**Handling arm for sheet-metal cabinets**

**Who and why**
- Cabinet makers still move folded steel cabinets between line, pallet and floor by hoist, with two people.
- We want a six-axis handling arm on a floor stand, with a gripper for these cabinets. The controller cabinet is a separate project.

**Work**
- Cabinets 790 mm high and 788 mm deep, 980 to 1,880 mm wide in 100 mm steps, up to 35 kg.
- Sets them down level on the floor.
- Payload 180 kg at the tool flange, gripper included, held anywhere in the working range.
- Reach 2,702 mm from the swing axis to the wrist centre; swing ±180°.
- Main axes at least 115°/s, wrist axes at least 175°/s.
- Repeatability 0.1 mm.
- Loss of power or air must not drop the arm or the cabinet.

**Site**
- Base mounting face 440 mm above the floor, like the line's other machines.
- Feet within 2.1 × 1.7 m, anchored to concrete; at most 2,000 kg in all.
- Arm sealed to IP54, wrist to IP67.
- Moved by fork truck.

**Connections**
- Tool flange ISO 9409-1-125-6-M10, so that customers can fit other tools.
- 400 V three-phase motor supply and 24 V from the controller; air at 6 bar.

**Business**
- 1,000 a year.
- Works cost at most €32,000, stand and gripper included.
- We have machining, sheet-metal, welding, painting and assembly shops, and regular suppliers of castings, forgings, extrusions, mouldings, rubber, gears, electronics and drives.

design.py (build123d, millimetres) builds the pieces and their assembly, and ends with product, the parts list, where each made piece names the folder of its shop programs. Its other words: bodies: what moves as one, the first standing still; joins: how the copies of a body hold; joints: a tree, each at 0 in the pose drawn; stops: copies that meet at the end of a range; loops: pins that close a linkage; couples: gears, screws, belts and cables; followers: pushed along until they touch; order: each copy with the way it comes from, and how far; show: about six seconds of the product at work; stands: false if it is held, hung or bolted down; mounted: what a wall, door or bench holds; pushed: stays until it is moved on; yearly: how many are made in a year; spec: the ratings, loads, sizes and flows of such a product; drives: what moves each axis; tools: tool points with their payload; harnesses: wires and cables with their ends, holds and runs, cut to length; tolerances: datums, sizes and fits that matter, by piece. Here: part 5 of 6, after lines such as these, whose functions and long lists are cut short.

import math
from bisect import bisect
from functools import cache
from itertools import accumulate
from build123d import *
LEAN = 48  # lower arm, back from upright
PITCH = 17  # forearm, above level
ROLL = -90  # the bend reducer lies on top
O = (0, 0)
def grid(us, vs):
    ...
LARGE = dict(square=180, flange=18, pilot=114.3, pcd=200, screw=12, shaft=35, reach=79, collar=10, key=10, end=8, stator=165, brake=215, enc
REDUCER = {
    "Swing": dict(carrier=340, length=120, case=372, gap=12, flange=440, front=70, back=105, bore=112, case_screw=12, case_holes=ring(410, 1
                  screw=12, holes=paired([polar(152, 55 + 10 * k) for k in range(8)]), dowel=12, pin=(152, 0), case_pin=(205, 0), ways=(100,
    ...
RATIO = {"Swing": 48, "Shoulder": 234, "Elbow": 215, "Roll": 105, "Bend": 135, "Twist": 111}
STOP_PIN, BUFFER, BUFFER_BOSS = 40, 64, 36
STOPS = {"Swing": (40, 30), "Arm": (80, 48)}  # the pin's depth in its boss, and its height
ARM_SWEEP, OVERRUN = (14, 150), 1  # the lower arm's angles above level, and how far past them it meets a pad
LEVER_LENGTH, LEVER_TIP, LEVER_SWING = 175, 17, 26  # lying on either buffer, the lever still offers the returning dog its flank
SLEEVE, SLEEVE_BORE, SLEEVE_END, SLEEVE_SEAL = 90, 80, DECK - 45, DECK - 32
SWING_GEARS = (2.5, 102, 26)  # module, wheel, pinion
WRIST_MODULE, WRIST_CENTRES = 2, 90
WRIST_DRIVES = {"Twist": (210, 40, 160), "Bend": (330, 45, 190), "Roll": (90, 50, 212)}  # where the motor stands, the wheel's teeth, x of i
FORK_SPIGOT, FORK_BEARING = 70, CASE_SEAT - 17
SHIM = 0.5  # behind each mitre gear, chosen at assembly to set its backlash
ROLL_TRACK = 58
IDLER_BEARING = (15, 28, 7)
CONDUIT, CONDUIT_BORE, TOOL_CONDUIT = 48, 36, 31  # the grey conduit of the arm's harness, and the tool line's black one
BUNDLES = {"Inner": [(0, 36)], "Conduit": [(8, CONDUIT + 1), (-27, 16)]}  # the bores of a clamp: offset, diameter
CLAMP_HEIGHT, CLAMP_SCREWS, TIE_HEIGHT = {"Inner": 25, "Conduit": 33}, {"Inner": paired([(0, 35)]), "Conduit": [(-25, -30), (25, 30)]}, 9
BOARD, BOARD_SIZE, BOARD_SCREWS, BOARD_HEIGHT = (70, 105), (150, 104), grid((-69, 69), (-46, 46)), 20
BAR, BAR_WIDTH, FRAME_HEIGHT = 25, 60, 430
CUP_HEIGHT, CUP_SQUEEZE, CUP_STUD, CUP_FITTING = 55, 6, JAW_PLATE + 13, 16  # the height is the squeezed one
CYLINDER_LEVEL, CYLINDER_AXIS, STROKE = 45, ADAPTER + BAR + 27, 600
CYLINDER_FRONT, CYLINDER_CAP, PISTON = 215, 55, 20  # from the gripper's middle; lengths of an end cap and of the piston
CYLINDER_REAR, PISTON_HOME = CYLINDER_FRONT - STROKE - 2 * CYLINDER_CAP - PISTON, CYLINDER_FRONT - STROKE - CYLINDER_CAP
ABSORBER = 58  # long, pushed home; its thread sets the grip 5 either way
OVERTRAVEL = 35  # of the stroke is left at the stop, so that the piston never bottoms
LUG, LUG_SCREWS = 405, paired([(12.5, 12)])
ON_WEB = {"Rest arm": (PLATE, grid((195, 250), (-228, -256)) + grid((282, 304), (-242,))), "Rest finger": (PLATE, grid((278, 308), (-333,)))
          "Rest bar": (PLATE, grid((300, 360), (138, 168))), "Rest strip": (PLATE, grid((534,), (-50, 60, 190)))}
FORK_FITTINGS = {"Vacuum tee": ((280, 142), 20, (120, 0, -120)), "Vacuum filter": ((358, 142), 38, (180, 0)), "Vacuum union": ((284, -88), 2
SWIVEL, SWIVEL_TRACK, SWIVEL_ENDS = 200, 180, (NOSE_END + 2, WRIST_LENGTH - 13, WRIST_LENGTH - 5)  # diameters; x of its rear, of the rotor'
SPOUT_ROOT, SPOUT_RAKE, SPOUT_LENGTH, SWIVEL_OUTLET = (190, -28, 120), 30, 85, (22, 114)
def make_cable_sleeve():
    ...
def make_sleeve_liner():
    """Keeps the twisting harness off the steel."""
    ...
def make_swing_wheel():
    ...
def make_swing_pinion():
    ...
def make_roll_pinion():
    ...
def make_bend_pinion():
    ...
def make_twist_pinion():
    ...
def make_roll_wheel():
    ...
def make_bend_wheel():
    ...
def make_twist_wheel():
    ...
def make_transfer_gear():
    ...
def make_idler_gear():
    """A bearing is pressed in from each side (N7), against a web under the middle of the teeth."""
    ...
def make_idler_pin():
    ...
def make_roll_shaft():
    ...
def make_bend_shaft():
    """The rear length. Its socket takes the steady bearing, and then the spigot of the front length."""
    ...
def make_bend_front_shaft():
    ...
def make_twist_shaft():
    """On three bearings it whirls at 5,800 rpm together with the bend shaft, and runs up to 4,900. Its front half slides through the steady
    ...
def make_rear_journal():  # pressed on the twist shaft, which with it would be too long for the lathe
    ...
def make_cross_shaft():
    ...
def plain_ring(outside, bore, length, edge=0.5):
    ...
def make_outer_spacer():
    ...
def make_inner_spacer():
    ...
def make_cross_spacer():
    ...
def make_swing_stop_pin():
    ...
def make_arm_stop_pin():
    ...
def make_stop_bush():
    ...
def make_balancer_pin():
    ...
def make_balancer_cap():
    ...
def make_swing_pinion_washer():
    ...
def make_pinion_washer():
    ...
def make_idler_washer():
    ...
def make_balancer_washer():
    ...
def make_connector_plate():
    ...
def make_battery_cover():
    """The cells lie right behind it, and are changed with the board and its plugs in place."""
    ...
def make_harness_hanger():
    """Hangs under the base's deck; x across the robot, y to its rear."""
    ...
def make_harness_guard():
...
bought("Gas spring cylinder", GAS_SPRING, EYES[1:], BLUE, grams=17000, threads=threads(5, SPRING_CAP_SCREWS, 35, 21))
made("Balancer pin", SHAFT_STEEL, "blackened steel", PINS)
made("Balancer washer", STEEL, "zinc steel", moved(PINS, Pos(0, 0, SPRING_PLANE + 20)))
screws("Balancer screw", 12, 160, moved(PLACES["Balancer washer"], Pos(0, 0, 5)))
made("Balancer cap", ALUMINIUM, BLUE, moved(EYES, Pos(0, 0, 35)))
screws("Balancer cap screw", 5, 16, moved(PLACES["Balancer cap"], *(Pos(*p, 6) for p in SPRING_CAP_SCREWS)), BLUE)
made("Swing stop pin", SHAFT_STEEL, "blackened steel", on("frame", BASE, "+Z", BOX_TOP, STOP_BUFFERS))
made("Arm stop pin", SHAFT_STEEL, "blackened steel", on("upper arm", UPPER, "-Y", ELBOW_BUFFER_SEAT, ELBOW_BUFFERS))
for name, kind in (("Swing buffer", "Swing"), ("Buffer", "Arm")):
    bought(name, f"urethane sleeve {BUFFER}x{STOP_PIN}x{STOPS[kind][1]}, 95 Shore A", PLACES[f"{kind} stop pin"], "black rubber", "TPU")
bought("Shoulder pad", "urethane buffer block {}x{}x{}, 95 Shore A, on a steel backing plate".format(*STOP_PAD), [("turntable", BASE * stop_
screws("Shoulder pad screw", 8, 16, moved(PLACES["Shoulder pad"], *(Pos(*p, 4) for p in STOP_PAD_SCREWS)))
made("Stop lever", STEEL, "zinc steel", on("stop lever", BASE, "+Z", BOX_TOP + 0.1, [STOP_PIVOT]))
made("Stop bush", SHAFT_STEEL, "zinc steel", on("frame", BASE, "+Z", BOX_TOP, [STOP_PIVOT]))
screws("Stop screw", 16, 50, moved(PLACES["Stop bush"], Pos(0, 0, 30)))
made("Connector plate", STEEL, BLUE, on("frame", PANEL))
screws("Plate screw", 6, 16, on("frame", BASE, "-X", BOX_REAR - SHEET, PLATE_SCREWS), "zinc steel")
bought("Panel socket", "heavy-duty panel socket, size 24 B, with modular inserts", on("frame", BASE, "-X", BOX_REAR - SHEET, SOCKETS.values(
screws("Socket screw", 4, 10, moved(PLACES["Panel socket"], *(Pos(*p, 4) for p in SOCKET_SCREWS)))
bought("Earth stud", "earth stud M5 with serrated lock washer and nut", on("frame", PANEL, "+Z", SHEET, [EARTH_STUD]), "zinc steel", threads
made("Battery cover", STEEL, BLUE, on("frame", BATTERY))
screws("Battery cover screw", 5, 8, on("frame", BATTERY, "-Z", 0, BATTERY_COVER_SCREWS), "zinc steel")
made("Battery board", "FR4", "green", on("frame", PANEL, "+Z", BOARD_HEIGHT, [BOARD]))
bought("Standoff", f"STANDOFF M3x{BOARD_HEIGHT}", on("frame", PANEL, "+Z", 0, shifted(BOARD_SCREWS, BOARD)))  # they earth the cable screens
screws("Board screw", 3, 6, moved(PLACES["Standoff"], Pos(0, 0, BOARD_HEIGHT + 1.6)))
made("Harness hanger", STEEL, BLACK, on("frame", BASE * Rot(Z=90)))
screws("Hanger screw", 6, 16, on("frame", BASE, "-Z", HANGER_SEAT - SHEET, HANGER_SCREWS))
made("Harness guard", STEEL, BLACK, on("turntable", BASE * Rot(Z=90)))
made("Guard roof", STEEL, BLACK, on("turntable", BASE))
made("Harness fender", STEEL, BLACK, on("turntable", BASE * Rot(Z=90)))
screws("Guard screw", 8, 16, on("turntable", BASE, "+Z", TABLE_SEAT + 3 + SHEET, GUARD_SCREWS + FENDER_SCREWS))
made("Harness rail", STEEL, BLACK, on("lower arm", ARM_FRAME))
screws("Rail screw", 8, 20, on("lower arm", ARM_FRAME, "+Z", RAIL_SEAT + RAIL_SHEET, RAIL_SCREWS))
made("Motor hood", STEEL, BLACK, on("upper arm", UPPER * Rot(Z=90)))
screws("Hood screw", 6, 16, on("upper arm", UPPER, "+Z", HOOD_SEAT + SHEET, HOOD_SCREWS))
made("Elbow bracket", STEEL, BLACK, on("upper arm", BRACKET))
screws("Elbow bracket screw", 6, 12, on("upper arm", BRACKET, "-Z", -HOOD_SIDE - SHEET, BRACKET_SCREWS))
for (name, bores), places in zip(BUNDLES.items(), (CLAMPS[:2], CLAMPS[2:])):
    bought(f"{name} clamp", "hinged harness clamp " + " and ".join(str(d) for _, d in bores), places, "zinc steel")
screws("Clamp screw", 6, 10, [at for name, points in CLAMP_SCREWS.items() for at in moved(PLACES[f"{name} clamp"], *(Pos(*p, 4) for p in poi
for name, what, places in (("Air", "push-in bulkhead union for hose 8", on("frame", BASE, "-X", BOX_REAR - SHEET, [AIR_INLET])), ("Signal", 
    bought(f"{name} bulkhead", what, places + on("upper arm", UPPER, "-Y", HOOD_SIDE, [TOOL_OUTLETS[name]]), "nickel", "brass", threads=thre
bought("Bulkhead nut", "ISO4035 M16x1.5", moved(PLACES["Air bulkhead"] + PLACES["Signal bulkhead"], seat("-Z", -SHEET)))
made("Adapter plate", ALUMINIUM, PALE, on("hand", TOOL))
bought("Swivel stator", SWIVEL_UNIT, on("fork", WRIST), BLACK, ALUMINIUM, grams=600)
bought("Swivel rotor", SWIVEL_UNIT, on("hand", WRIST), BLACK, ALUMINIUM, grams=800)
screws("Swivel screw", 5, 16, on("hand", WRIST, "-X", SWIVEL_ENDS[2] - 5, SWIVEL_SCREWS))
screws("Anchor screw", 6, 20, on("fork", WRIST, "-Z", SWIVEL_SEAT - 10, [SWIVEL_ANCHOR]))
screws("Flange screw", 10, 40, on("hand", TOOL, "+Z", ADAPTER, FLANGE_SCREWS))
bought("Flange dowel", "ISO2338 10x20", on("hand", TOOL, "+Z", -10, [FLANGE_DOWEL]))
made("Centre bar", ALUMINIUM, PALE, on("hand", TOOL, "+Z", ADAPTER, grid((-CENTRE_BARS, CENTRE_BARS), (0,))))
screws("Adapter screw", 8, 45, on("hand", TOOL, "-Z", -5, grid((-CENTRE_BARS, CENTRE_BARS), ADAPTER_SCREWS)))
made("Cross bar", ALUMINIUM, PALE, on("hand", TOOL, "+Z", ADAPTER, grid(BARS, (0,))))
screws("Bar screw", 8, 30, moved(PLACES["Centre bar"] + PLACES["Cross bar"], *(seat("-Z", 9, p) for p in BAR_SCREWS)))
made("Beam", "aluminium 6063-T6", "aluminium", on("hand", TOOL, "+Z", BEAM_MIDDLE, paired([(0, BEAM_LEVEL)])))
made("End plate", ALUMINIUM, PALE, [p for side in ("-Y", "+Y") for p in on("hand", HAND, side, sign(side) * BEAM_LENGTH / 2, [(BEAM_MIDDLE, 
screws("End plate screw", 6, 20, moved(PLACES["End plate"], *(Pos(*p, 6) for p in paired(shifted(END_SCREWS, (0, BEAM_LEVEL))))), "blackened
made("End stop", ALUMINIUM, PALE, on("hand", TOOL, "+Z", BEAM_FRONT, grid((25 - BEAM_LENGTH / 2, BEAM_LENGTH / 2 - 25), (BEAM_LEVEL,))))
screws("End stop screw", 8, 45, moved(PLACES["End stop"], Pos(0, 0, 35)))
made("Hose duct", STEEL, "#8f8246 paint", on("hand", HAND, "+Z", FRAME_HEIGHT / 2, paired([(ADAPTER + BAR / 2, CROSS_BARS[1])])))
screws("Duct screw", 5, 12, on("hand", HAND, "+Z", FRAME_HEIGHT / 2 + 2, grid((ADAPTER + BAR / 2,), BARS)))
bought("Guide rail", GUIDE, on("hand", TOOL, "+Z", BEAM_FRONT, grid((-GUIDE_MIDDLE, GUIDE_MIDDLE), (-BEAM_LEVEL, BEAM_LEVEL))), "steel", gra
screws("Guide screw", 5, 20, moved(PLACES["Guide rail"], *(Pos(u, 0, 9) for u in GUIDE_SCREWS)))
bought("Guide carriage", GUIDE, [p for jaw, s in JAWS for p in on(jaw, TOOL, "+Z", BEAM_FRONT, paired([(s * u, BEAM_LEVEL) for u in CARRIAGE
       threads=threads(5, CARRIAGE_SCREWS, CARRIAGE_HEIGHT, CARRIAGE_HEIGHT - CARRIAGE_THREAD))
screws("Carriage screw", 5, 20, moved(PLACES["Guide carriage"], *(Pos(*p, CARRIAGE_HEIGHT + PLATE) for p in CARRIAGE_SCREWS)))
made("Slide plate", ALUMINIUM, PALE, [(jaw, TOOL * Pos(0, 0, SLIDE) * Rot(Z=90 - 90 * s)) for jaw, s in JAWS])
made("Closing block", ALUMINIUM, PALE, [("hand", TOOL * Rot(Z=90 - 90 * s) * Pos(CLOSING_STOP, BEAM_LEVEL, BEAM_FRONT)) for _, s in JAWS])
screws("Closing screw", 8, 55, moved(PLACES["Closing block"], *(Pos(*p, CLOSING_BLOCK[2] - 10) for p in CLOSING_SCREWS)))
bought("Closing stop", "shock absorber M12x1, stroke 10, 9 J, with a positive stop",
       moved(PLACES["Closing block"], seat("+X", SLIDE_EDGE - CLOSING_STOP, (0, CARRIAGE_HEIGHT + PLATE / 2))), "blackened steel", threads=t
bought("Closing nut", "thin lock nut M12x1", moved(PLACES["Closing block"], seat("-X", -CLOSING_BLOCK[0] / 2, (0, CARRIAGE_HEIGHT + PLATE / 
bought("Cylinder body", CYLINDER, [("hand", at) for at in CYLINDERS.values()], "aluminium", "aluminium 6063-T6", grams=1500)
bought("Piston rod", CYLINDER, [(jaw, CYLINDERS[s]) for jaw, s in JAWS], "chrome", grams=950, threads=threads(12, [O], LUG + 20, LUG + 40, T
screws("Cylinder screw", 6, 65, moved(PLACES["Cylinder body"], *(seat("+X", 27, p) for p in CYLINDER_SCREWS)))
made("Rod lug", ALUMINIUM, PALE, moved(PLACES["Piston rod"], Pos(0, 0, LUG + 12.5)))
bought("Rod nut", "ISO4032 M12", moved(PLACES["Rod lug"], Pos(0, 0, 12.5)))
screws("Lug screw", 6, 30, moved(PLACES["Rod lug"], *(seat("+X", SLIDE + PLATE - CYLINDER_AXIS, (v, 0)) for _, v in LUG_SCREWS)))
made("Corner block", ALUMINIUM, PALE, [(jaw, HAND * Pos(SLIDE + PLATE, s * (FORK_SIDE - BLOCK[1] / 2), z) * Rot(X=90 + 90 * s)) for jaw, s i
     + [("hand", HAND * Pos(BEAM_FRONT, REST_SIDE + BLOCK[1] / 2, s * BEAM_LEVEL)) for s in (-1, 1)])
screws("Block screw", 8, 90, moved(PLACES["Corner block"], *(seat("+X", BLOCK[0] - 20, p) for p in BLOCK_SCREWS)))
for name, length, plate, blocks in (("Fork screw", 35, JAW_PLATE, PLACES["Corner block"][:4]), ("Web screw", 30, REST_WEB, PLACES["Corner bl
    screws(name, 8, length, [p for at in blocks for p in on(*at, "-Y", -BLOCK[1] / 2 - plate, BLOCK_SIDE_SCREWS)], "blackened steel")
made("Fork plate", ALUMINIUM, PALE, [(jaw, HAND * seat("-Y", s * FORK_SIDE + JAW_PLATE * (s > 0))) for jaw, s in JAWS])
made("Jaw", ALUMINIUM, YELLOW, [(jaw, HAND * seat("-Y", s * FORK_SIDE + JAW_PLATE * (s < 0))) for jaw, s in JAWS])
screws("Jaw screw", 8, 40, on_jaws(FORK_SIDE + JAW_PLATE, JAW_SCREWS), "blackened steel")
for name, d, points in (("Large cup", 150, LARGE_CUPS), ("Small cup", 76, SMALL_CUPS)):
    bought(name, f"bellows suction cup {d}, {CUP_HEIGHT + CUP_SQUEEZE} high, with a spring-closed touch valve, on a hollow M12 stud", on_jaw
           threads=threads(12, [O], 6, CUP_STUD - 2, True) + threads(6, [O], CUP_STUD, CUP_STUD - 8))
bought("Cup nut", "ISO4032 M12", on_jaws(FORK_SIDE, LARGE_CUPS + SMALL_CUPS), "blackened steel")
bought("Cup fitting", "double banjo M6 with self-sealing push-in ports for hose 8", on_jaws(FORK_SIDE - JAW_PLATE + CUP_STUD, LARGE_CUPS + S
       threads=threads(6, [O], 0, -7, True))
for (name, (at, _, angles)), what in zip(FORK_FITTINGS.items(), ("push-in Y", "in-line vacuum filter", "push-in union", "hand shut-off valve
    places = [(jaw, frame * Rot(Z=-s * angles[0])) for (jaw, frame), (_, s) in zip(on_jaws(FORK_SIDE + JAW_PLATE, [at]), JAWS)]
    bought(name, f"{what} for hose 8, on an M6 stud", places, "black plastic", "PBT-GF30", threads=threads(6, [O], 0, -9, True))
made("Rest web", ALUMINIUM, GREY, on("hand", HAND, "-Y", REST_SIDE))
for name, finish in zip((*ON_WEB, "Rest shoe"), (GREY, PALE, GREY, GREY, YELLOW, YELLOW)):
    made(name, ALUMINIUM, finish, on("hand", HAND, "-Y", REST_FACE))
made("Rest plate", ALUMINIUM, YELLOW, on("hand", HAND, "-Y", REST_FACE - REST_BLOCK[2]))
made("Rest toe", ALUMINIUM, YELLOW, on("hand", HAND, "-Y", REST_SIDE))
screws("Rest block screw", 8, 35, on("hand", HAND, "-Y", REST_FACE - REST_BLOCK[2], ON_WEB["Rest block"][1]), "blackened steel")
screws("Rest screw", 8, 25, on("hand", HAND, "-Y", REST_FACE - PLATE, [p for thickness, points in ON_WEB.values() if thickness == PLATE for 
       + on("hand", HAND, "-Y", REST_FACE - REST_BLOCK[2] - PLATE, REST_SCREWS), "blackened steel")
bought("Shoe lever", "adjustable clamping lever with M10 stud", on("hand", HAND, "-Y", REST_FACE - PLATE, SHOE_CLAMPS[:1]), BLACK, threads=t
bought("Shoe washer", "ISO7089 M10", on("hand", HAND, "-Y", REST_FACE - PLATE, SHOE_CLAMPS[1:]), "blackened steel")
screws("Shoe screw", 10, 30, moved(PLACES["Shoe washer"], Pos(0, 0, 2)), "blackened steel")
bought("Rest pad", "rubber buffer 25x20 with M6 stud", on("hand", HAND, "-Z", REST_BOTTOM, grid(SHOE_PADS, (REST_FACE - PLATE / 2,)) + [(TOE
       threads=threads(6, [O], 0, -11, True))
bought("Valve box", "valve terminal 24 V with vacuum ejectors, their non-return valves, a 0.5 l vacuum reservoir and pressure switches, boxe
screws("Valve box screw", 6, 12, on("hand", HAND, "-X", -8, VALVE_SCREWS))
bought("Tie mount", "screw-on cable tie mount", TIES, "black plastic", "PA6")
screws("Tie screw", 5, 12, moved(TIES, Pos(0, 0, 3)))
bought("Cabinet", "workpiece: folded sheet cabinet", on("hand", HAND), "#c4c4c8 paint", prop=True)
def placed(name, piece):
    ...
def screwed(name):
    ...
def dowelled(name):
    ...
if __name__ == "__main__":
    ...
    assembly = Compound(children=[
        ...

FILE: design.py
        *screwed("Elbow carrier screw"),  # Elbow carrier screw
        *dowelled("Elbow dowel"),  # Elbow dowel
        *placed("Roll reducer case", reducer_case("Roll")),  # Roll reducer case
        *placed("Roll reducer carrier", reducer_carrier("Roll")),  # Roll reducer carrier
        *placed("Roll main bearing", reducer_bearing("Roll")),  # Roll main bearing
        *placed("Roll lip seal", reducer_seal("Roll")),  # Roll lip seal
        *screwed("Roll case screw"),  # Roll case screw
        *screwed("Roll carrier screw"),  # Roll carrier screw
        *placed("Roll dowel", diamond_pin(REDUCER["Roll"]["dowel"])),  # Roll dowel
        *placed("Bend reducer case", reducer_case("Bend")),  # Bend reducer case
        *placed("Bend reducer carrier", reducer_carrier("Bend")),  # Bend reducer carrier
        *placed("Bend main bearing", reducer_bearing("Bend")),  # Bend main bearing
        *placed("Bend lip seal", reducer_seal("Bend")),  # Bend lip seal
        *screwed("Bend case screw"),  # Bend case screw
        *screwed("Bend carrier screw"),  # Bend carrier screw
        *dowelled("Bend dowel"),  # Bend dowel
        *placed("Twist reducer case", reducer_case("Twist")),  # Twist reducer case
        *placed("Twist reducer carrier", reducer_carrier("Twist")),  # Twist reducer carrier
        *placed("Twist main bearing", reducer_bearing("Twist")),  # Twist main bearing
        *placed("Twist lip seal", reducer_seal("Twist")),  # Twist lip seal
        *screwed("Twist case screw"),  # Twist case screw
        *screwed("Twist carrier screw"),  # Twist carrier screw
        *dowelled("Twist dowel"),  # Twist dowel
        *placed("Swing reducer input", swing_input()),  # Swing reducer input
        *placed("Shoulder reducer input", motor_input(165)),  # Shoulder reducer input
        *placed("Elbow reducer input", motor_input(145)),  # Elbow reducer input
        *placed("Roll reducer input", roll_input()),  # Roll reducer input
        *placed("Bend reducer input", bevel_input("Large", "Bend", 56)),  # Bend reducer input
        *placed("Twist reducer input", bevel_input("Small", "Twist", 56)),  # Twist reducer input
        *screwed("Input screw"),  # Input screw
        *placed("Cable sleeve", make_cable_sleeve()),  # Cable sleeve
        *placed("Sleeve liner", make_sleeve_liner()),  # Sleeve liner
        *screwed("Sleeve screw"),  # Sleeve screw
        *placed("Sleeve seal", lip_seal(SLEEVE, 115, 13)),  # Sleeve seal
        *placed("Swing wheel", make_swing_wheel()),  # Swing wheel
        *placed("Swing pinion", make_swing_pinion()),  # Swing pinion
        *placed("Swing pinion washer", make_swing_pinion_washer()),  # Swing pinion washer
        *screwed("Swing pinion screw"),  # Swing pinion screw
        *placed("Twist pinion", make_twist_pinion()),  # Twist pinion
        *placed("Twist shaft", make_twist_shaft()),  # Twist shaft
        *placed("Twist wheel", make_twist_wheel()),  # Twist wheel
        *screwed("Twist pinion screw"),  # Twist pinion screw
        *placed("Bend pinion", make_bend_pinion()),  # Bend pinion
        *placed("Bend shaft", make_bend_shaft()),  # Bend shaft
        *placed("Bend wheel", make_bend_wheel()),  # Bend wheel
        *screwed("Bend pinion screw"),  # Bend pinion screw
        *placed("Roll pinion", make_roll_pinion()),  # Roll pinion
        *placed("Roll shaft", make_roll_shaft()),  # Roll shaft
        *placed("Roll wheel", make_roll_wheel()),  # Roll wheel
        *screwed("Roll pinion screw"),  # Roll pinion screw
        *placed("Bend front shaft", make_bend_front_shaft()),  # Bend front shaft
        *placed("Rear journal", make_rear_journal()),  # Rear journal
        *placed("Roll shaft seal", lip_seal(ROLL_TRACK, 90, 10)),  # Roll shaft seal
        *placed("Fork seal", lip_seal(FORK_SPIGOT, 90, 6)),  # Fork seal
        *placed("Pinion washer", make_pinion_washer()),  # Pinion washer
        *placed("Outer spacer", make_outer_spacer()),  # Outer spacer
        *placed("Inner spacer", make_inner_spacer()),  # Inner spacer
        *placed("Cross shaft", make_cross_shaft()),  # Cross shaft
        *placed("Cross spacer", make_cross_spacer()),  # Cross spacer
        *placed("Transfer gear", make_transfer_gear()),  # Transfer gear
        *placed("Small circlip", circlip(15)),  # Small circlip
        *placed("Large circlip", circlip(32)),  # Large circlip
        *placed("Idler gear", make_idler_gear()),  # Idler gear
        *placed("Idler pin", make_idler_pin()),  # Idler pin
        *placed("Idler spacer", plain_ring(21, 15.1, 2, 0)),  # Idler spacer
        *placed("Idler washer", make_idler_washer()),  # Idler washer
        *screwed("Idler screw"),  # Idler screw
        *screwed("Journal screw"),  # Journal screw
        *placed("Large mitre gear", mitre_gear("Large")),  # Large mitre gear
        *placed("Small mitre gear", mitre_gear("Small")),  # Small mitre gear
        *placed("Large shim", plain_ring(45, 32.1, SHIM, 0)),  # Large shim
        *placed("Small shim", plain_ring(21, 15.1, SHIM, 0)),  # Small shim
        *placed("Wheel key", parallel_key(10, 20)),  # Wheel key
        *placed("Small key", parallel_key(5, 12)),  # Small key
        *placed("Large key", parallel_key(6, 14)),  # Large key
        *placed("Centre bearing inner ring", inner_ring(*BEARINGS["Centre bearing"][1])),  # Centre bearing inner ring
        *placed("Centre bearing outer ring", outer_ring(*BEARINGS["Centre bearing"][1])),  # Centre bearing outer ring
        *placed("Roll shaft bearing inner ring", inner_ring(*BEARINGS["Roll shaft bearing"][1])),  # Roll shaft bearing inner ring
        *placed("Roll shaft bearing outer ring", outer_ring(*BEARINGS["Roll shaft bearing"][1])),  # Roll shaft bearing outer ring
        *placed("Bend rear bearing inner ring", inner_ring(*BEARINGS["Bend rear bearing"][1])),  # Bend rear bearing inner ring

        *placed("Bend rear bearing outer ring", outer_ring(*BEARINGS["Bend rear bearing"][1])),  # Bend rear bearing outer ring
        *placed("Bend front bearing inner ring", inner_ring(*BEARINGS["Bend front bearing"][1])),  # Bend front bearing inner ring
        *placed("Bend front bearing outer ring", outer_ring(*BEARINGS["Bend front bearing"][1])),  # Bend front bearing outer ring
        *placed("Steady bearing inner ring", inner_ring(*BEARINGS["Steady bearing"][1])),  # Steady bearing inner ring
        *placed("Steady bearing outer ring", outer_ring(*BEARINGS["Steady bearing"][1])),  # Steady bearing outer ring
        *placed("Small bearing inner ring", inner_ring(*BEARINGS["Small bearing"][1])),  # Small bearing inner ring
        *placed("Small bearing outer ring", outer_ring(*BEARINGS["Small bearing"][1])),  # Small bearing outer ring
        *placed("Idler bearing inner ring", inner_ring(*IDLER_BEARING)),  # Idler bearing inner ring
        *placed("Idler bearing outer ring", outer_ring(*IDLER_BEARING)),  # Idler bearing outer ring
        *placed("Cross bearing inner ring", inner_ring(*BEARINGS["Cross bearing"][1])),  # Cross bearing inner ring
        *placed("Cross bearing outer ring", outer_ring(*BEARINGS["Cross bearing"][1])),  # Cross bearing outer ring
        *placed("Fork bearing inner ring", inner_ring(*BEARINGS["Fork bearing"][1])),  # Fork bearing inner ring
        *placed("Fork bearing outer ring", outer_ring(*BEARINGS["Fork bearing"][1])),  # Fork bearing outer ring
        *placed("Eye bearing inner ring", inner_ring(*BEARINGS["Eye bearing"][1])),  # Eye bearing inner ring
        *placed("Eye bearing outer ring", outer_ring(*BEARINGS["Eye bearing"][1])),  # Eye bearing outer ring
        *placed("Gas spring rod", gas_spring_rod()),  # Gas spring rod
        *placed("Gas spring cylinder", gas_spring_cylinder()),  # Gas spring cylinder
        *placed("Balancer pin", make_balancer_pin()),  # Balancer pin
        *placed("Balancer washer", make_balancer_washer()),  # Balancer washer
        *screwed("Balancer screw"),  # Balancer screw
        *placed("Balancer cap", make_balancer_cap()),  # Balancer cap
        *screwed("Balancer cap screw"),  # Balancer cap screw
        *placed("Swing stop pin", make_swing_stop_pin()),  # Swing stop pin
        *placed("Arm stop pin", make_arm_stop_pin()),  # Arm stop pin
        *placed("Swing buffer", plain_ring(BUFFER, STOP_PIN + 0.1, STOPS["Swing"][1], 1)),  # Swing buffer
        *placed("Buffer", plain_ring(BUFFER, STOP_PIN + 0.1, STOPS["Arm"][1], 1)),  # Buffer
        *placed("Shoulder pad", shoulder_pad()),  # Shoulder pad
        *screwed("Shoulder pad screw"),  # Shoulder pad screw
        *placed("Stop lever", make_stop_lever()),  # Stop lever
        *placed("Stop bush", make_stop_bush()),  # Stop bush
        *screwed("Stop screw"),  # Stop screw
        *placed("Connector plate", make_connector_plate()),  # Connector plate
        *screwed("Plate screw"),  # Plate screw
        *placed("Panel socket", panel_socket()),  # Panel socket
        *screwed("Socket screw"),  # Socket screw
        *placed("Earth stud", earth_stud()),  # Earth stud
        *placed("Battery cover", make_battery_cover()),  # Battery cover
        *screwed("Battery cover screw"),  # Battery cover screw
        *placed("Battery board", make_battery_board()),  # Battery board
        *placed("Standoff", round_part(0, (4.2, BOARD_HEIGHT), bore=3, edge=0)),  # Standoff
        *screwed("Board screw"),  # Board screw
        *placed("Harness hanger", make_harness_hanger()),  # Harness hanger
        *screwed("Hanger screw"),  # Hanger screw
        *placed("Harness guard", make_harness_guard()),  # Harness guard
        *placed("Guard roof", make_guard_roof()),  # Guard roof
        *placed("Harness fender", make_harness_fender()),  # Harness fender
        *screwed("Guard screw"),  # Guard screw
        *placed("Harness rail", make_harness_rail()),  # Harness rail
        *screwed("Rail screw"),  # Rail screw
        *placed("Motor hood", make_motor_hood()),  # Motor hood
        *screwed("Hood screw"),  # Hood screw
        *placed("Elbow bracket", make_elbow_bracket()),  # Elbow bracket
        *screwed("Elbow bracket screw"),  # Elbow bracket screw
        *placed("Inner clamp", harness_clamp("Inner")),  # Inner clamp
        *placed("Conduit clamp", harness_clamp("Conduit")),  # Conduit clamp
        *screwed("Clamp screw"),  # Clamp screw
        *placed("Air bulkhead", bulkhead()),  # Air bulkhead
        *placed("Signal bulkhead", bulkhead()),  # Signal bulkhead
        *placed("Bulkhead nut", hex_nut(16, 24, 8)),  # Bulkhead nut
        *placed("Adapter plate", make_adapter_plate()),  # Adapter plate
        *placed("Swivel stator", swivel_stator()),  # Swivel stator
        *placed("Swivel rotor", swivel_rotor()),  # Swivel rotor
        *screwed("Swivel screw"),  # Swivel screw
        *screwed("Anchor screw"),  # Anchor screw
        *screwed("Flange screw"),  # Flange screw
        *dowelled("Flange dowel"),  # Flange dowel
        *placed("Centre bar", make_centre_bar()),  # Centre bar
        *screwed("Adapter screw"),  # Adapter screw
        *placed("Cross bar", make_cross_bar()),  # Cross bar
        *screwed("Bar screw"),  # Bar screw
        *placed("Beam", make_beam()),  # Beam
        *placed("End plate", make_end_plate()),  # End plate
        *screwed("End plate screw"),  # End plate screw
        *placed("End stop", make_end_stop()),  # End stop
        *screwed("End stop screw"),  # End stop screw
        *placed("Hose duct", make_hose_duct()),  # Hose duct
        *screwed("Duct screw"),  # Duct screw
        *placed("Guide rail", guide_rail()),  # Guide rail
        *screwed("Guide screw"),  # Guide screw
        *placed("Guide carriage", guide_carriage()),  # Guide carriage
        *screwed("Carriage screw"),  # Carriage screw
        *placed("Slide plate", make_slide_plate()),  # Slide plate
        *placed("Closing block", make_closing_block()),  # Closing block
        *screwed("Closing screw"),  # Closing screw
        *placed("Closing stop", round_part(-ABSORBER, (12, -5), (10, 0))),  # Closing stop
        *placed("Closing nut", hex_nut(12, 17, 5)),  # Closing nut
        *placed("Cylinder body", air_cylinder()),  # Cylinder body
        *placed("Piston rod", round_part(PISTON_HOME + OVERTRAVEL - PISTON, (39.94, PISTON_HOME + OVERTRAVEL), (16, LUG), (12, LUG + 40))),  # Piston rod
        *screwed("Cylinder screw"),  # Cylinder screw
        *placed("Rod lug", make_rod_lug()),  # Rod lug
        *placed("Rod nut", hex_nut(12, 18, 10.8)),  # Rod nut
        *screwed("Lug screw"),  # Lug screw
        *placed("Corner block", make_corner_block()),  # Corner block
        *screwed("Block screw"),  # Block screw
        *screwed("Fork screw"),  # Fork screw
        *placed("Fork plate", make_fork_plate()),  # Fork plate
        *placed("Jaw", make_jaw()),  # Jaw
        *screwed("Jaw screw"),  # Jaw screw
        *placed("Large cup", suction_cup(150)),  # Large cup
        *placed("Small cup", suction_cup(76)),  # Small cup
        *placed("Cup nut", hex_nut(12, 18, 10.8)),  # Cup nut
        *placed("Cup fitting", round_part(-7, (6, 0), (CUP_FITTING, CUP_FITTING))),  # Cup fitting
        *placed("Vacuum tee", fork_fitting("Vacuum tee")),  # Vacuum tee
        *placed("Vacuum filter", fork_fitting("Vacuum filter")),  # Vacuum filter
        *placed("Vacuum union", fork_fitting("Vacuum union")),  # Vacuum union
        *placed("Vacuum valve", fork_fitting("Vacuum valve")),  # Vacuum valve
        *placed("Rest web", make_rest_web()),  # Rest web
        *placed("Rest arm", make_rest_arm()),  # Rest arm
        *placed("Rest finger", make_rest_finger()),  # Rest finger
        *placed("Rest bar", make_rest_bar()),  # Rest bar
        *placed("Rest strip", make_rest_strip()),  # Rest strip
        *placed("Rest block", make_rest_block()),  # Rest block
        *placed("Rest plate", make_rest_plate()),  # Rest plate
        *placed("Rest shoe", make_rest_shoe()),  # Rest shoe
        *placed("Rest toe", make_rest_toe()),  # Rest toe
        *screwed("Web screw"),  # Web screw
        *screwed("Rest block screw"),  # Rest block screw
        *screwed("Shoe screw"),  # Shoe screw
        *placed("Shoe washer", plain_ring(20, 10.5, 2, 0)),  # Shoe washer
        *placed("Shoe lever", clamp_lever()),  # Shoe lever
        *screwed("Rest screw"),  # Rest screw
        *placed("Rest pad", round_part(-11, (6, 0), (25, 20))),  # Rest pad
        *placed("Valve box", valve_box()),  # Valve box
        *screwed("Valve box screw"),  # Valve box screw
        *placed("Tie mount", tie_mount()),  # Tie mount
        *screwed("Tie screw"),  # Tie screw
        *placed("Cabinet", cabinet()),  # Cabinet
    ])


# ---- The product

def copies(name, *numbers):
    return [f"{name}-{k}" for k in numbers or range(1, len(PLACES[name]) + 1)]


def place(copy):
    name, _, number = copy.rpartition("-")
    return PLACES[name][int(number) - 1][1]


def put(names, side="+Z", travel=150):
    """One step of the order. side: where it comes from, in the axes of its first copy, or as a vector."""
    names = names if isinstance(names, list) else copies(names) if names in PLACES else [names]
    return {"put": names, "from": way(place(names[0]), side) if isinstance(side, str) else side, "travel": travel}


def each(name, *numbers, side="+Z", travel=None):
    """A step for each direction from which copies of the piece come."""
    size = PIECES[name].get("bought", "")
    travel = travel or (int(size.split("x")[1]) + 2 if size.startswith("ISO") and "x" in size else 20)
    ways = {}
    for copy in copies(name, *numbers):
        ways.setdefault(tuple(round(c, 3) + 0 for c in way(place(copy), side)), []).append(copy)
    return [put(names, side, travel) for names in ways.values()]


def singly(name, travel):
    """A step for each copy of the piece."""
    return [put(copy, travel=travel) for copy in copies(name)]


def group(name, steps, frame, side, travel):
    return [{"group": name, "steps": steps}, put("@" + name, way(frame, side), travel)]


def rings(name, *numbers):
    return copies(f"{name} inner ring", *numbers) + copies(f"{name} outer ring", *numbers)


def plugs(link):
    owners = {name: [owner for owner, ports in links.items() for _ in ports] for name, links in PORTS.items() if link in links}
    return [step for name in owners for step in each(name, *(k for k, owner in enumerate(owners[name], 1) if owner == link))]


def fit_reducer(name, side, travel, *on_input, with_input=False):
    parts = ("reducer case", "reducer carrier", "main bearing", "lip seal") + ("reducer input",) * with_input
    return group(f"{name.lower()} reducer", [put([c for part in parts for c in copies(f"{name} {part}")]), *each(f"{name} dowel"), *on_input], REDUCERS[name][0], side, travel)


def fit_small_mitre(k):
    return [put(f"Small shim-{k}"), put(f"Small key-{(2, 4, 6, 7)[k - 1]}", "+X", 5), put(f"Small mitre gear-{k}"), put(f"Idler washer-{k + 1}"), *each("Journal screw", k)]


def fit_large_mitre(k):
    key = f"Large key-{(2, 5)[k - 1]}"
    path = [[travel * c for c in way(place(key), side)] for side, travel in (("+X", 5), ("+Z", 80))]
    return [put(f"Large shim-{k}"), {"put": [key], "path": path}, put(f"Large mitre gear-{k}")]


def fit_motor(name, *on_shaft):
    steps = [put([f"{name} {part}-1" for part in ("stator", "brake", "encoder", "rotor")]), put(f"{name} motor seal"), put(f"{name} motor key", "+X", 15), *map(put, on_shaft)]
    return [*group(f"{name.lower()} motor", steps, MOTORS[name][2], "-Z", 350), *each(f"{name} motor screw")]


def hinge(name, on_body, moves, frame, side="+Z", **more):
    return {"name": name, "type": "hinge", "on": on_body, "moves": moves, "at": spot(frame), "axis": way(frame, side), **more}


def couple(follows, drive, ratio, follower, driver, **more):
    return {"follows": follows, "drive": drive, "ratio": ratio, "between": [follower, driver], **more}


def joined(kind, *pairs):
    return [[a, b, kind] for a, b in pairs]


UP = [0, 0, 1]
ORDER = [
    put("Stand foot", UP), put("Stand leg"), put("Stand gusset", UP, 320), put("Stand rail", UP), put("Stand cross rail", UP), *each("Tall gusset", side="+X"),
    *each("Rail cap"), put("Stand rib", UP), put("Stand plate"),
    *group("base", [put("Base"), {"group": "hanger", "steps": [put("Harness hanger"), put("Inner clamp-1"), *each("Clamp screw", 1, 2)]},
                    {"put": ["@hanger"], "path": [[0, 0, -15], [150, 0, 0], [0, 0, -200]]}, *each("Hanger screw", travel=200)], BASE, "+Z", 100), *each("Base dowel"),
    put("Base washer", travel=20), *each("Base bolt"), put("Stop lever"), put("Stop bush"), *each("Stop screw"), put("Swing stop pin"), *each("Swing buffer", travel=50), *plugs("Base"),
    # Axis 1
    put("Sleeve seal"),
    *fit_reducer("Swing", "+Z", 150, *group("centre gear", [put("Swing reducer input"), put("Wheel key", "+X", 15), put("Swing wheel"), put(rings("Centre bearing", 1), "-Z"),
                                                            put(rings("Centre bearing", 2))], BASE, "+Z", 150)), *each("Swing case screw"),
    put("Turntable"), *each("Swing carrier screw"), put("Cable sleeve", travel=720), *each("Sleeve screw"), put("Sleeve liner", travel=720),
    *each("Shoulder pad"), *each("Shoulder pad screw", travel=60), put("Tie mount-7"), put("Tie screw-7"), *plugs("Turntable"),
    *fit_motor("Swing", "Swing pinion", "Swing pinion washer", "Swing pinion screw"),
    *group("guard", [put("Harness guard"), put("Guard roof"), put("Inner clamp-2"), *each("Clamp screw", 3, 4)], BASE, "+Z", 500), *each("Guard screw", 1, 2),
    # Axis 2
    put("Balancer pin-1"), *fit_reducer("Shoulder", "-Z", 300), *each("Shoulder carrier screw", travel=330),
    {"group": "lower arm", "steps": [put("Lower arm"), put("Balancer pin-2"), put("Arm cover"), *each("Arm cover screw")]}, {"put": ["@lower arm"], "path": [[0, -100, 0], [0, 0, 600]]},

    *each("Shoulder case screw"), *plugs("Lower arm"),
    *group("fender", [put("Harness fender"), put("Conduit clamp-1"), *each("Clamp screw", 5, 6)], BASE, "+Z", 150), {"put": copies("Guard screw", 3, 4), "path": [[0, 0, 160], [0, -300, 0]]},
    *fit_motor("Shoulder", "Shoulder reducer input", "Input screw-1"),
    *each("Transport bracket", 1, 3, 4, side="+X", travel=300), {"put": ["Transport bracket-2"], "path": [[0, 0, -15], [0, -300, 0]]}, *each("Bracket bolt"),
    # Axis 3
    *group("elbow", [put("Elbow housing"), *each("Core plug"), put("Arm stop pin"), *each("Buffer", travel=50), *plugs("Elbow housing"), *each("Forearm dowel"),
                     *fit_reducer("Elbow", "+Z", 150), *each("Elbow case screw")], UPPER, "+Y", 200),
    *each("Elbow carrier screw"), *fit_motor("Elbow", "Elbow reducer input", "Input screw-2"),
    # The forearm is built upright on the bench. The wrist housing is bolted to the roll reducer first, and goes in from the front with its two shafts; their wheels follow from the rear, warmed
    *group("forearm", [
        put("Forearm"), put("Roll shaft seal"), *plugs("Forearm"),
        *group("roll shaft", [put("Roll shaft"), put(rings("Roll shaft bearing"), "-Z"), put("Large key-3", "+X", 10), put("Roll wheel", "-Z")], SHAFTS, "-Z", 750), put("Large key-4", "+X", 10),
        *group("wrist unit", [
            put("Wrist housing"), *plugs("Wrist housing"), put(rings("Cross bearing", 1)), put("Cross spacer-1"), put(rings("Cross bearing", 2)),
            *group("cross shaft", [put("Cross shaft-1"), put("Small key-3", "+X", 10), *fit_small_mitre(2)], WRIST, "+Z", 170),
            *group("bend shaft", [put("Bend shaft"), put(rings("Steady bearing")), put("Bend front shaft"), put(rings("Bend front bearing")), put("Inner spacer"),
                                  *group("twist shaft", [put("Twist shaft"), put("Rear journal", "-Z")], SHAFTS, "-Z", 1050),
                                  put(rings("Small bearing", 2)), *fit_large_mitre(1), *fit_small_mitre(1)], SHAFTS, "-Z", 200),
            put("Outer spacer", "-Z", 1000), *fit_reducer("Roll", "-Z", 920, with_input=True), *each("Roll carrier screw")], SHAFTS, "+Z", 900),
        *singly("Roll case screw", 45), put("Mark cover"), *each("Mark screw"),
        put(rings("Bend rear bearing"), "-Z"), put("Large key-1", "+X", 10), put("Bend wheel", "-Z"), put("Large circlip", "-Z"),
        put("Small key-1", "+X", 10), put("Twist wheel"), put(rings("Small bearing", 1), "-Z")], SHAFTS, "+Z", 180),
    *singly("Forearm washer", 20), *each("Forearm screw"),
    *(step for k, name in enumerate(WRIST_DRIVES, 1) for step in fit_motor(name, f"{name} pinion", f"Pinion washer-{k}", f"{name} pinion screw")),
    # Axis 5
    *fit_reducer("Bend", "-Z", 100, *fit_large_mitre(2), with_input=True), *each("Bend carrier screw"), put("Bend cap"), *each("Bend case screw"),
    # Axis 6
    *group("tilting body", [put("Tilting body"), *each("Cap dowel"), *fit_reducer("Twist", "+Z", 100, *fit_small_mitre(4), with_input=True), *each("Twist case screw")], WRIST, "-Z", 200),
    *each("Cap screw"),
    *group("gear case", [put("Gear case"), put(rings("Fork bearing")), put("Fork seal"), put(rings("Cross bearing", 3)), put("Cross spacer-2"), put(rings("Cross bearing", 4)), put("Idler pin", "-Z"),
                         *group("second shaft", [put("Cross shaft-2"), put("Small key-5", "+X", 10), *fit_small_mitre(3)], WRIST, "+Z", 100)], WRIST, "-Z", 120),
    *each("Gear case screw"), put("Transfer gear", "-Z"), put("Small circlip", "-Z"),
    *group("idler", [put("Idler gear"), put(rings("Idler bearing", 1), "-Z"), put("Idler spacer"), put(rings("Idler bearing", 2))], WRIST, "-Z", 50),
    put("Idler washer-1"), *each("Idler screw"), put("Gear cover", "-Z"), *each("Gear cover screw"), put("Tool flange"), *each("Twist carrier screw"), *plugs("Fork"),
    # Balancer, and what carries the harness
    *group("balancer", [put(["Gas spring rod-1", "Gas spring cylinder-1"]), put(rings("Eye bearing"))], ARM_FRAME, "+Z", 100),
    put("Balancer washer"), *each("Balancer screw"), put("Balancer cap"), *each("Balancer cap screw"), put("Harness rail"), *each("Rail screw"),
    *group("hood", [put("Motor hood"), put("Elbow bracket"), *each("Elbow bracket screw"), put("Air bulkhead-2", travel=25), put("Signal bulkhead", travel=25), *each("Bulkhead nut", 2, 3, travel=25)],
           UPPER, "+Z", 400), *each("Hood screw"),
    *each("Conduit clamp", 2, 3, 4, 5), *each("Clamp screw", *range(7, 15)),
    *group("connector plate", [put("Connector plate"), put("Earth stud"),
                               put("Standoff", "-Z"), put("Battery board"), *each("Board screw"), put("Battery cover", "-Z"),
                               *each("Battery cover screw"), put("Panel socket"), *each("Socket screw"), put("Air bulkhead-1"), put("Bulkhead nut-1")], BASE, "-X", 100), *each("Plate screw"),
    # Gripper
    *each("Flange dowel"), *group("adapter", [put(["Swivel stator-1", "Swivel rotor-1"], "-X"), put("Adapter plate"), *each("Swivel screw")], TOOL, "+Z", 100),
    *each("Flange screw"), *each("Anchor screw"),
    *group("gripper frame", [put(copies("Centre bar") + copies("Cross bar")), put("Beam"), *each("Bar screw"), put("Hose duct"), *each("Duct screw"),
                             put("Guide rail"), *each("Guide screw"), put(copies("Guide carriage", 1, 2, 3, 4), "-X", 900), put(copies("Guide carriage", 5, 6, 7, 8), "+X", 900),
                             *each("End plate"), *each("End plate screw"), put("End stop"), *each("End stop screw"),
                             put("Closing block"), *each("Closing screw"), *each("Closing stop", side="-Z", travel=45), *each("Closing nut"),
                             put(copies("Cylinder body") + copies("Piston rod"), "+X"), *each("Cylinder screw"), *each("Rod lug", travel=45), *each("Rod nut")], TOOL, "+Z", 100),
    *each("Adapter screw"), put("Valve box", "-X", 20), *each("Valve box screw"), put("Slide plate"), *each("Carriage screw"), *each("Lug screw"), put(copies("Corner block", 1, 2, 3, 4)),
    *group("centre rest", [put("Rest web"), put(copies("Corner block", 5, 6), "+Y"), *each("Web screw"), *map(put, ON_WEB), *each("Rest block screw"), put("Rest shoe"), put("Rest plate"), put("Rest toe", "-Z"), *each("Rest screw"),
                           put("Shoe washer"), *each("Shoe screw"), put("Shoe lever"), *each("Rest pad")], HAND, "+X", 600), *each("Block screw"),
    *(step for k, side in ((1, "+Z"), (2, "-Z")) for step in group(f"jaw {k}", [
        put(f"Jaw-{k}"), *each("Large cup", *range(3 * k - 2, 3 * k + 1), side="-Z", travel=45), *each("Small cup", *range(6 * k - 5, 6 * k + 1), side="-Z", travel=45),
        *each("Cup nut", *range(9 * k - 8, 9 * k + 1), travel=30), *each("Cup fitting", *range(9 * k - 8, 9 * k + 1)),
        put(f"Fork plate-{k}", side), *each("Jaw screw", *range(4 * k - 3, 4 * k + 1))], place(f"Jaw-{k}"), side, 100)),
    *each("Fork screw"), *(step for name in FORK_FITTINGS for step in each(name)), *each("Tie mount", *range(1, 7)), *each("Tie screw", *range(1, 7)), put("Cabinet", "-Z", 520),
]

ELBOW_ANGLE = PITCH - LEAN
JAW_RANGE = [0, STROKE - OVERTRAVEL]
JOINTS = [
    hinge("swing", "frame", "turntable", REDUCERS["Swing"][0], range=[-180, 180]),
    hinge("shoulder", "turntable", "lower arm", REDUCERS["Shoulder"][0], range=[90 + LEAN - angle for angle in ARM_SWEEP[::-1]]),
    hinge("elbow", "lower arm", "upper arm", REDUCERS["Elbow"][0], range=[-86 - ELBOW_ANGLE, 90 - ELBOW_ANGLE]),
    # The arm's own ranges, which the tool line follows. This gripper meets the forearm past a bend of 110, which the cell sets as a limit
    hinge("roll", "upper arm", "wrist", REDUCERS["Roll"][0], range=[-360 - ROLL, 360 - ROLL]),
    hinge("bend", "wrist", "fork", WRIST, "-Z", range=[-130, 130]),
    hinge("twist", "fork", "hand", REDUCERS["Twist"][0], range=[-360, 360]),
    *({"name": jaw, "type": "slide", "on": "hand", "moves": jaw, "at": spot(CYLINDERS[s]), "axis": way(CYLINDERS[s]), "range": JAW_RANGE} for jaw, s in JAWS),
    hinge("spring pivot", "turntable", "spring rod", EYES[0][1]),
    {"name": "spring stroke", "type": "slide", "on": "spring rod", "moves": "spring cylinder", "at": spot(EYES[0][1], 450), "axis": way(EYES[0][1], "+X")},
    hinge("stop lever", "frame", "stop lever", place("Stop lever-1"), range=[-LEVER_SWING, LEVER_SWING]),
    *(hinge(f"{name.lower()} rotor", body_name, f"{name.lower()} rotor", flange) for name, (_, body_name, flange, _) in MOTORS.items()),
    hinge("centre gear", "turntable", "centre gear", REDUCERS["Swing"][0], "-Z"),
    hinge("roll shaft", "upper arm", "roll shaft", place("Roll shaft bearing inner ring-1")),
    hinge("bend shaft", "wrist", "bend shaft", place("Bend front bearing inner ring-1")),
    hinge("twist shaft", "upper arm", "twist shaft", place("Small bearing inner ring-1")),
    hinge("bend input", "wrist", "bend input", REDUCERS["Bend"][0]),
    hinge("cross shaft", "fork", "cross shaft", place("Cross bearing inner ring-2")),
    hinge("idler", "fork", "idler", place("Idler bearing inner ring-2")),
    hinge("second shaft", "fork", "second shaft", place("Cross bearing inner ring-4")),
    hinge("twist input", "fork", "twist input", REDUCERS["Twist"][0], "-Z"),
]

# The wrist is a differential: the bend shaft also follows roll, and the twist shaft roll and bend, turn for turn. Each couple has only its main drive
COUPLES = [
    *(couple(shaft, name.lower(), RATIO[name], f"{name} reducer input-1", f"{name} reducer {'case' if name in ('Shoulder', 'Bend') else 'carrier'}-1", unit=True)
      for name, shaft in zip(RATIO, ("centre gear", "shoulder rotor", "elbow rotor", "roll shaft", "bend input", "twist input"))),
    couple("swing rotor", "centre gear", -SWING_GEARS[1] / SWING_GEARS[2], "Swing pinion-1", "Swing wheel-1"),
    couple("bend shaft", "bend input", -1, "Large mitre gear-1", "Large mitre gear-2"),
    couple("second shaft", "twist input", -1, "Small mitre gear-3", "Small mitre gear-4"),
    couple("idler", "second shaft", -1, "Idler gear-1", "Transfer gear-2"),
    couple("cross shaft", "idler", -1, "Transfer gear-1", "Idler gear-1"),
    couple("twist shaft", "cross shaft", -1, "Small mitre gear-1", "Small mitre gear-2"),
    *(couple(f"{name.lower()} rotor", f"{name.lower()} shaft", -teeth / (2 * WRIST_CENTRES / WRIST_MODULE - teeth), f"{name} pinion-1", f"{name} wheel-1")
      for name, (_, teeth, _) in WRIST_DRIVES.items()),
]

# For each bearing: what its inner ring sits on, and what its outer ring sits in. The bend and twist shafts are located at the wrist, and each of their other bearings has a sliding ring: None
SEATS = {"Centre bearing": [("Swing reducer input-1", "Swing reducer carrier-1"), ("Swing reducer input-1", None)], "Roll shaft bearing": [("Roll shaft-1", "Forearm-1")],
         "Bend rear bearing": [("Bend shaft-1", None)], "Bend front bearing": [("Bend front shaft-1", "Wrist housing-1")], "Steady bearing": [(None, "Bend shaft-1")],
         "Small bearing": [("Rear journal-1", None), ("Twist shaft-1", "Large mitre gear-1")], "Idler bearing": [("Idler pin-1", "Idler gear-1")] * 2,
         "Cross bearing": [("Cross shaft-1", "Wrist housing-1")] * 2 + [("Cross shaft-2", "Gear case-1")] * 2, "Fork bearing": [("Wrist housing-1", "Gear case-1")],
         "Eye bearing": [("Balancer pin-1", "Gas spring rod-1"), ("Balancer pin-2", "Gas spring cylinder-1")]}
STOP_PINS = copies("Swing stop pin") + copies("Arm stop pin")
JOINS = [
    # Fixed inner rings sit on k5; fixed outer rings sit in H7 against a shoulder, with retaining compound, and only the eyes' are pressed
    *joined("press", *((f"{name} {which} ring-{k}", holder) for name, seats in SEATS.items() for k, pair in enumerate(seats, 1) for which, holder in zip(("inner", "outer"), pair) if holder)),
    # Dowels (m6), shaft seals and the self-clinching standoffs have their nominal sizes
    *joined("press", ("Swing wheel-1", "Swing reducer input-1"), ("Roll wheel-1", "Roll shaft-1"), ("Twist wheel-1", "Rear journal-1"), ("Rear journal-1", "Twist shaft-1"), ("Bend front shaft-1", "Bend shaft-1"),
            ("Large mitre gear-1", "Bend front shaft-1"), ("Large mitre gear-2", "Bend reducer input-1"), *zip(STOP_PINS, [f"{link}-1" for link in ("Base", "Elbow housing") for _ in "12"]),
            ("Idler pin-1", "Gear case-1"), ("Balancer pin-1", "Turntable-1"), ("Balancer pin-2", "Lower arm-1"), ("Sleeve seal-1", "Base-1"), ("Roll shaft seal-1", "Forearm-1"),
            *grid(copies("Core plug"), ["Elbow housing-1"]), *grid(copies("Standoff"), ["Connector plate-1"]), *grid(copies("Base dowel"), ["Stand plate-1"]),
            *grid(copies("Cap dowel"), ["Tilting body-1"]), ("Flange dowel-1", "Tool flange-1"), ("Forearm dowel-1", "Elbow housing-1"), ("Fork seal-1", "Gear case-1"), ("Sleeve liner-1", "Cable sleeve-1"),
            *((f"{name} dowel-{k}", f"{name} reducer {part}-1") for name in REDUCER for k, part in enumerate(("case", "carrier"), 1))),
    *joined("glue", *zip(copies("Swing buffer") + copies("Buffer"), STOP_PINS)),  # urethane adhesive
    *joined("glue", ("Centre bearing outer ring-2", "Turntable-1")),  # retaining compound in a sliding seat, since no anvil reaches behind this ring
    # The guard and the stand have MAG fillets
    *joined("weld", ("Guard roof-1", "Harness guard-1")),
    *joined("weld", *zip(copies("Stand leg"), copies("Stand foot")), *zip(copies("Stand leg"), copies("Stand rail") * 3), *grid(copies("Stand cross rail") + ["Stand plate-1"], copies("Stand rail")),
            *((copy, f"Stand {part}-{k + 1}") for name, gussets in GUSSETS.items() for copy, (k, _) in zip(copies(name), gussets) for part in ("leg", "foot")),
            *grid(["Stand plate-1"], copies("Stand cross rail", 1, 2)), *zip(copies("Rail cap") + copies("Stand rib") + copies("Tall gusset"), copies("Stand rail") * 5)),
]

BODIES = {}
for name, places in PLACES.items():
    for copy, (body_name, _) in zip(copies(name), places):
        BODIES.setdefault(body_name, []).append(copy)

# Supply rails, all from the controller's cabinet, whose two-channel stop circuit cuts the drives and drops the brakes:
#   400 V three-phase from six servo amplifiers, with earth: 18 A to a main motor at standstill torque (42 A for seconds), 6 A to a wrist motor (18 A): power cable, power socket, arm harness
#   24 V from six brake outputs, 1 A each: the same way
#   5 V, 0.6 A and six serial pairs for the encoders: signal cable, encoder socket, encoder link, battery board (which adds 3.6 V of backup), arm harness
#   Every screen has a pin of its own, and is earthed at the connector plate and in the cabinet
#   24 V, 1 A and CAN for the gripper's valves and pressure switches, and air at 6 bar: signal cable or air hose, arm harness, bulkheads on the hood, tool line, swivel, valve box
def encoder_nets(axis):
    return ["+5V", "GND", "VBAT", "GND", f"{axis.upper()}_A", f"{axis.upper()}_B", "SCREEN"]


def end(copy, by, side="+Z", level=0, at=O, **more):
    mouth = place(copy) * seat(side, level, at)
    return {"on": copy, "by": by, "at": spot(mouth), "out": way(mouth), "row": way(mouth, "+Y"), **more}


def contacts(copy, pins):
    """Crimp contacts in the back of a panel socket."""
    middle = [sum(c) / len(pins) for c in zip(*pins)]
    return end(copy, "ferrule", "-Z", -12, middle, pins={str(k): spot(place(copy), *p, -12) for k, p in enumerate(pins, 1)})


def led(frame, *points):
    return [spot(frame, *p) for p in points]


def branch(frame, at, along, **more):
    return {"at": spot(frame, *at), "along": [round(c, 3) for c in ((frame * Pos(*along)).position - frame.position).normalized()], **more}

def outlet(copy, frame, at, out, by="fitting"):
    mouth = branch(frame, tuple(at), tuple(out))
    return {"on": copy, "by": by, "at": mouth["at"], "out": mouth["along"]}


def tied(k, d):
    return branch(place(f"Tie mount-{k}"), (0, 0, TIE_HEIGHT + d / 2), (1, 0, 0), tie=f"Tie mount-{k}")


def clamped(copy, bore=0):
    kind = copy.split()[0]
    return branch(place(copy), (0, BUNDLES[kind][bore][0], CLAMP_HEIGHT[kind]), (1, 0, 0), by=copy)


def sleeved(*via, cover="grey sleeve"):
    return {"via": list(via), "cover": cover}


def hose(d, start="a", finish="b"):
    return {"kind": "white PU hose", "d": d, "from": start, "to": finish}


def line(name, start, finish, cable, *via, **more):
    """A harness of one cable or hose."""
    return {"name": name, "ends": {"a": start, "b": finish}, "runs": [["a", *via, "b"]], "cables": [{**cable, "from": "a", "to": "b"}], **more}


ENCODER_LINK = [net for rail, pair in (("+5V", 4), ("GND", 5)) for net in (rail, rail, *(encoder_nets(axis)[pair] for axis in RATIO), "SCREEN")]  # the two rows of its plug
# The cables that pass axis 1 are thin torsion cable, good for 375 degrees a metre, and lie loose along the 0.53 m in which they twist. The tool's plugs are pinned to CiA 303-1
TOOL_CABLE = {"kind": "4x0.25 screened robot cable, twisted pairs", "d": 5.3, "cores": [[net, str(k), str(k), colour, amps] for k, (net, colour, amps) in enumerate(
    (("SCREEN", "bare", 0), ("+24V", "red", 1), ("0V", "black", 1), ("CAN_H", "white", 0.05), ("CAN_L", "blue", 0.05)), 1)]}
PLUG_EXITS = {"Swing power": ("-Y", "+X"), "Swing encoder": ("+X", "+Y"), "Elbow encoder": ("+X", "+Y")}  # angled plugs: the way the cable leaves, and that of the pins
JACKET, BRANCH_JACKET = f"grey conduit {CONDUIT_BORE}", "grey conduit 17"
ARM_HARNESS = {
    "name": "Arm", "after": "Clamp screw-14",
    "ends": {"power": contacts("Panel socket-1", grid(range(-40, 41, 10), (-10.5, -3.5, 3.5, 10.5)) + [(48, 0)]), "signal in": contacts("Panel socket-2", grid((-26, -20), (-3, 3)) + [(-32, 0)]),
             "earth": end("Earth stud-1", "ring M5", out=way(PANEL, "+X"), row=way(PANEL)),
             "air in": end("Air bulkhead-1", "fitting", "-Z", -22), "air out": end("Air bulkhead-2", "fitting", "-Z", -22), "signal out": end("Signal bulkhead-1", "M12 5", "-Z", -22)},
    "holds": {**{f"clamp {k}": clamped(copy) for k, copy in enumerate(copies("Inner clamp") + copies("Conduit clamp"), 1)},
              **{f"feed {k}": clamped(copy, 1) for k, copy in enumerate(copies("Conduit clamp"), 3)}, "ear": tied(7, CONDUIT),
              "outlets": branch(place("Conduit clamp-5"), (62, BUNDLES["Conduit"][1][0], CLAMP_HEIGHT["Conduit"]), (1, 0, 0)),
              "board": branch(BASE, (-376, -18, 88), (0.3, -1, -0.1)), "base": branch(BASE, (-325, -50, 75), (1, 0, 0)), "bay": branch(BASE, (-22, 60, 606), (-0.3, 1, -0.2)),
              "conduit": branch(BASE, (-250, 108, 545), (-1, -0.7, -0.35)),
              "Shoulder": branch(BASE, (200, 205, 590), (0, 1, 0)), "table": branch(BASE, (-130, -255, 412), (1, -0.8, 0)), "Swing": branch(BASE, (-42, -150, 550), (-0.55, 0.25, 0.8)),
              "hood": branch(UPPER, (-150, -150, 290), (-0.2, 1, 0)), "Elbow": branch(UPPER, (-55, 205, 200), (0.8, 0.2, -0.6))},
    "runs": [sleeved("power", 160, "base"), ["earth", 230, "base"], ["signal in", 185, "base"], ["air in", 190, "base"], ["board", 69, "base"], sleeved("base", 50, "clamp 1"),
             ["clamp 1", 725, *led(BASE, (-150, -30, 55), (-45, -8, 85), (0, 0, 190), (0, 0, 380)), "clamp 2"], sleeved("clamp 2", 148, *led(BASE, (-12, -10, 602)), "bay"),
             sleeved("bay", 375, *led(BASE, (10, 128, 595), (90, 120, 598), (150, 98, 600), (195, 135, 595)), "Shoulder"),
             sleeved("bay", 280, *led(BASE, (-80, 122, 590), (-170, 128, 568)), "conduit"),
             sleeved("conduit", 406, *led(BASE, (-315, 5, 505), (-290, -115, 445)), "ear", 97, "table", 395, *led(BASE, (-30, -330, 410), (90, -363, 414)), "clamp 3",
                     560, *led(BASE, (279, -385, 550), (318, -410, 640), (292, -425, 745), (215, -425, 805)), "clamp 4", 439, "clamp 5",
                     497, *led(ARM_FRAME, (1030, 0, 405)), "clamp 6", 318, *led(BRACKET, (235, 20, 370), (305, 14, 312)), "clamp 7", cover=JACKET),
             sleeved("table", 285, *led(BASE, (-60, -268, 440), (-5, -215, 485)), "Swing", cover=BRANCH_JACKET),
             sleeved("clamp 7", 63, "hood"), sleeved("hood", 455, *led(UPPER, (-185, -40, 250), (-165, 110, 230)), "Elbow"),
             sleeved("table", 413, *led(BASE, (-20, -290, 392), (110, -325, 394), (190, -362, 416)), "feed 3",
                     619, *led(BASE, (309, -385, 528), (355, -410, 638), (322, -425, 767), (233, -425, 838)), "feed 4", 439, "feed 5",
                     508, *led(ARM_FRAME, (1030, -35, 440)), "feed 6", 313, *led(BRACKET, (235, -15, 370), (305, -21, 312)), "feed 7", 62, "outlets", cover="sleeve"),
             ["outlets", 225, *led(UPPER, (-104, -55, 320)), "air out"], ["outlets", 195, *led(UPPER, (-106, -55, 335)), "signal out"]],
    "wires": [["PE", "power.37", "earth.1", "4 mm2 flex green-yellow"]],
    "cables": [hose(8, "air in", "air out"), {**TOOL_CABLE, "from": "signal in", "to": "signal out"}],
}
# For each axis: free lengths at the battery board, the power plug and the encoder plug
for k, (axis, lengths) in enumerate(zip(RATIO, ((70, 135, 280), (65, 78, 170), (67, 140, 170), (90, 220, 185), (85, 265, 300), (90, 90, 125)))):
    motor, _, flange, _ = MOTORS[axis]
    plug, size, amps = ("M23 6", "4 mm2 silicone flex 600 V", 18) if motor is LARGE else ("M17 6", "1.5 mm2 flex 600 V", 6)
    ARM_HARNESS["ends"][f"J{k + 1}"] = {"board": "Battery board-1", "ref": f"J{k + 1}", "keyed": "axis number on a marker sleeve"}
    ARM_HARNESS["runs"].append([f"J{k + 1}", lengths[0], "board"])
    for (socket, (at, level)), by, length in zip(motor_sockets(motor).items(), (plug, "M12 8"), lengths[1:]):
        name, part = f"{axis} {socket}", "brake" if level == -motor["brake"] else "stator"
        angled = {word: way(flange, side) for word, side in zip(("exit", "row"), PLUG_EXITS.get(name, ()))}
        ARM_HARNESS["ends"][name] = end(f"{axis} {part}-1", by, "-Z", level - 12, at, keyed="axis number on a marker sleeve", **angled)
        via = [axis if motor is LARGE else "hood", length, name]
        ARM_HARNESS["runs"].append(sleeved(*via) if axis == "Swing" else sleeved(*via, cover="braid") if socket == "power" else via)
    # In the order of the 5 + PE servo power insert, whose third contact leads and is bonded to the shell
    cores = [("U", f"{size} red", amps), ("V", f"{size} white", amps), ("PE", f"{size} green-yellow", 0),
             ("BRAKE", "0.75 mm2 flex brown", 1), ("BRAKE_RETURN", "0.75 mm2 flex black", 1), ("W", f"{size} blue", amps)]
    ARM_HARNESS["wires"] += [[net if net == "PE" else f"{axis.upper()}_{net}", f"power.{6 * k + pin}", f"{axis} power.{pin}", wire, load] for pin, (net, wire, load) in enumerate(cores, 1)]
    ARM_HARNESS["cables"].append({"kind": "6x0.14 screened robot cable, twisted pairs", "d": 5, "from": f"J{k + 1}", "to": f"{axis} encoder", "cores": [
        [net, str(pin), str(pin), colour, 0.1] for pin, (net, colour) in enumerate(zip(encoder_nets(axis), ("red", "black", "orange", "grey", "blue", "white", "bare")), 1)]})

HARNESSES = [
    ARM_HARNESS,
    line("Encoder link", contacts("Panel socket-2", [(u, v) for v in (-3, 3) for u in range(-8, 33, 5)][:-1]), {"board": "Battery board-1", "ref": "J7"},
         {"kind": "16x0.14 screened cable, twisted pairs", "d": 6.9, "cores": [
             [net, str(pin), str(pin), {"+5V": "red", "GND": "black", "SCREEN": "bare"}.get(net, "blue" if pin < 9 else "white"), 0.3] for pin, net in enumerate(ENCODER_LINK[:-1], 1)]},
         200, *led(BASE, (-365, -25, 155)), after="Socket screw-8"),
    # Its loop rises behind the sweep of the gripper, and is long enough to wrap round the wrist as it rolls
    {"name": "Tool line",
     "ends": {"air in": end("Air bulkhead-2", "fitting", level=14), "signal in": end("Signal bulkhead-1", "M12 5", level=14, exit=way(UPPER, "+X")),
              **{name: outlet("Swivel stator-1", SPOUT, (0, y, 0), (0, 0, 1), by) for name, y, by in (("air out", 9, "fitting"), ("signal out", -7, "M12 5"))}},
     "holds": {"elbow": branch(UPPER, (10, -208, 358), (1, 0, 0)), "strap 1": tied(5, TOOL_CONDUIT), "strap 2": tied(6, TOOL_CONDUIT), "spout": branch(SPOUT, (0, 0, SPOUT_LENGTH), (0, 0, 1), by="Swivel stator-1")},
     "runs": [["air in", 117, "elbow"], ["signal in", 91, "elbow"], ["spout", 86, "air out"], ["spout", 46, "signal out"],
              sleeved("elbow", 495, *led(UPPER, (155, -200, 363), (320, -165, 330)), "strap 1", 252, "strap 2", 1270,
                      *led(WRIST, (-380, -130, 0), (-250, -190, -70), (-120, -260, -190), (10, -300, -215), (90, -310, -110), (100, -270, 40)), "spout", cover="conduit 23")],
     "cables": [hose(8, "air in", "air out"), {**TOOL_CABLE, "from": "signal in", "to": "signal out"}]},
    line("Valve air", end("Swivel rotor-1", "fitting", "-Y", -SWIVEL_OUTLET[0], (SWIVEL_ENDS[1], SWIVEL_OUTLET[1]), after="Swivel rotor-1"), end("Valve box-1", "fitting", "-Z", FRAME_HEIGHT / 2, (-18, -48)),
         {"kind": "black PU hose", "d": 8}, 135, *led(HAND, (-14, -62, 145))),
    line("Valve lead", end("Swivel rotor-1", "M12 5", "+Y", SWIVEL_OUTLET[0], (SWIVEL_ENDS[1], SWIVEL_OUTLET[1]), row=way(HAND)), end("Valve box-1", "M12 5", "-Z", FRAME_HEIGHT / 2, (-18, 106)), TOOL_CABLE, 90),
]
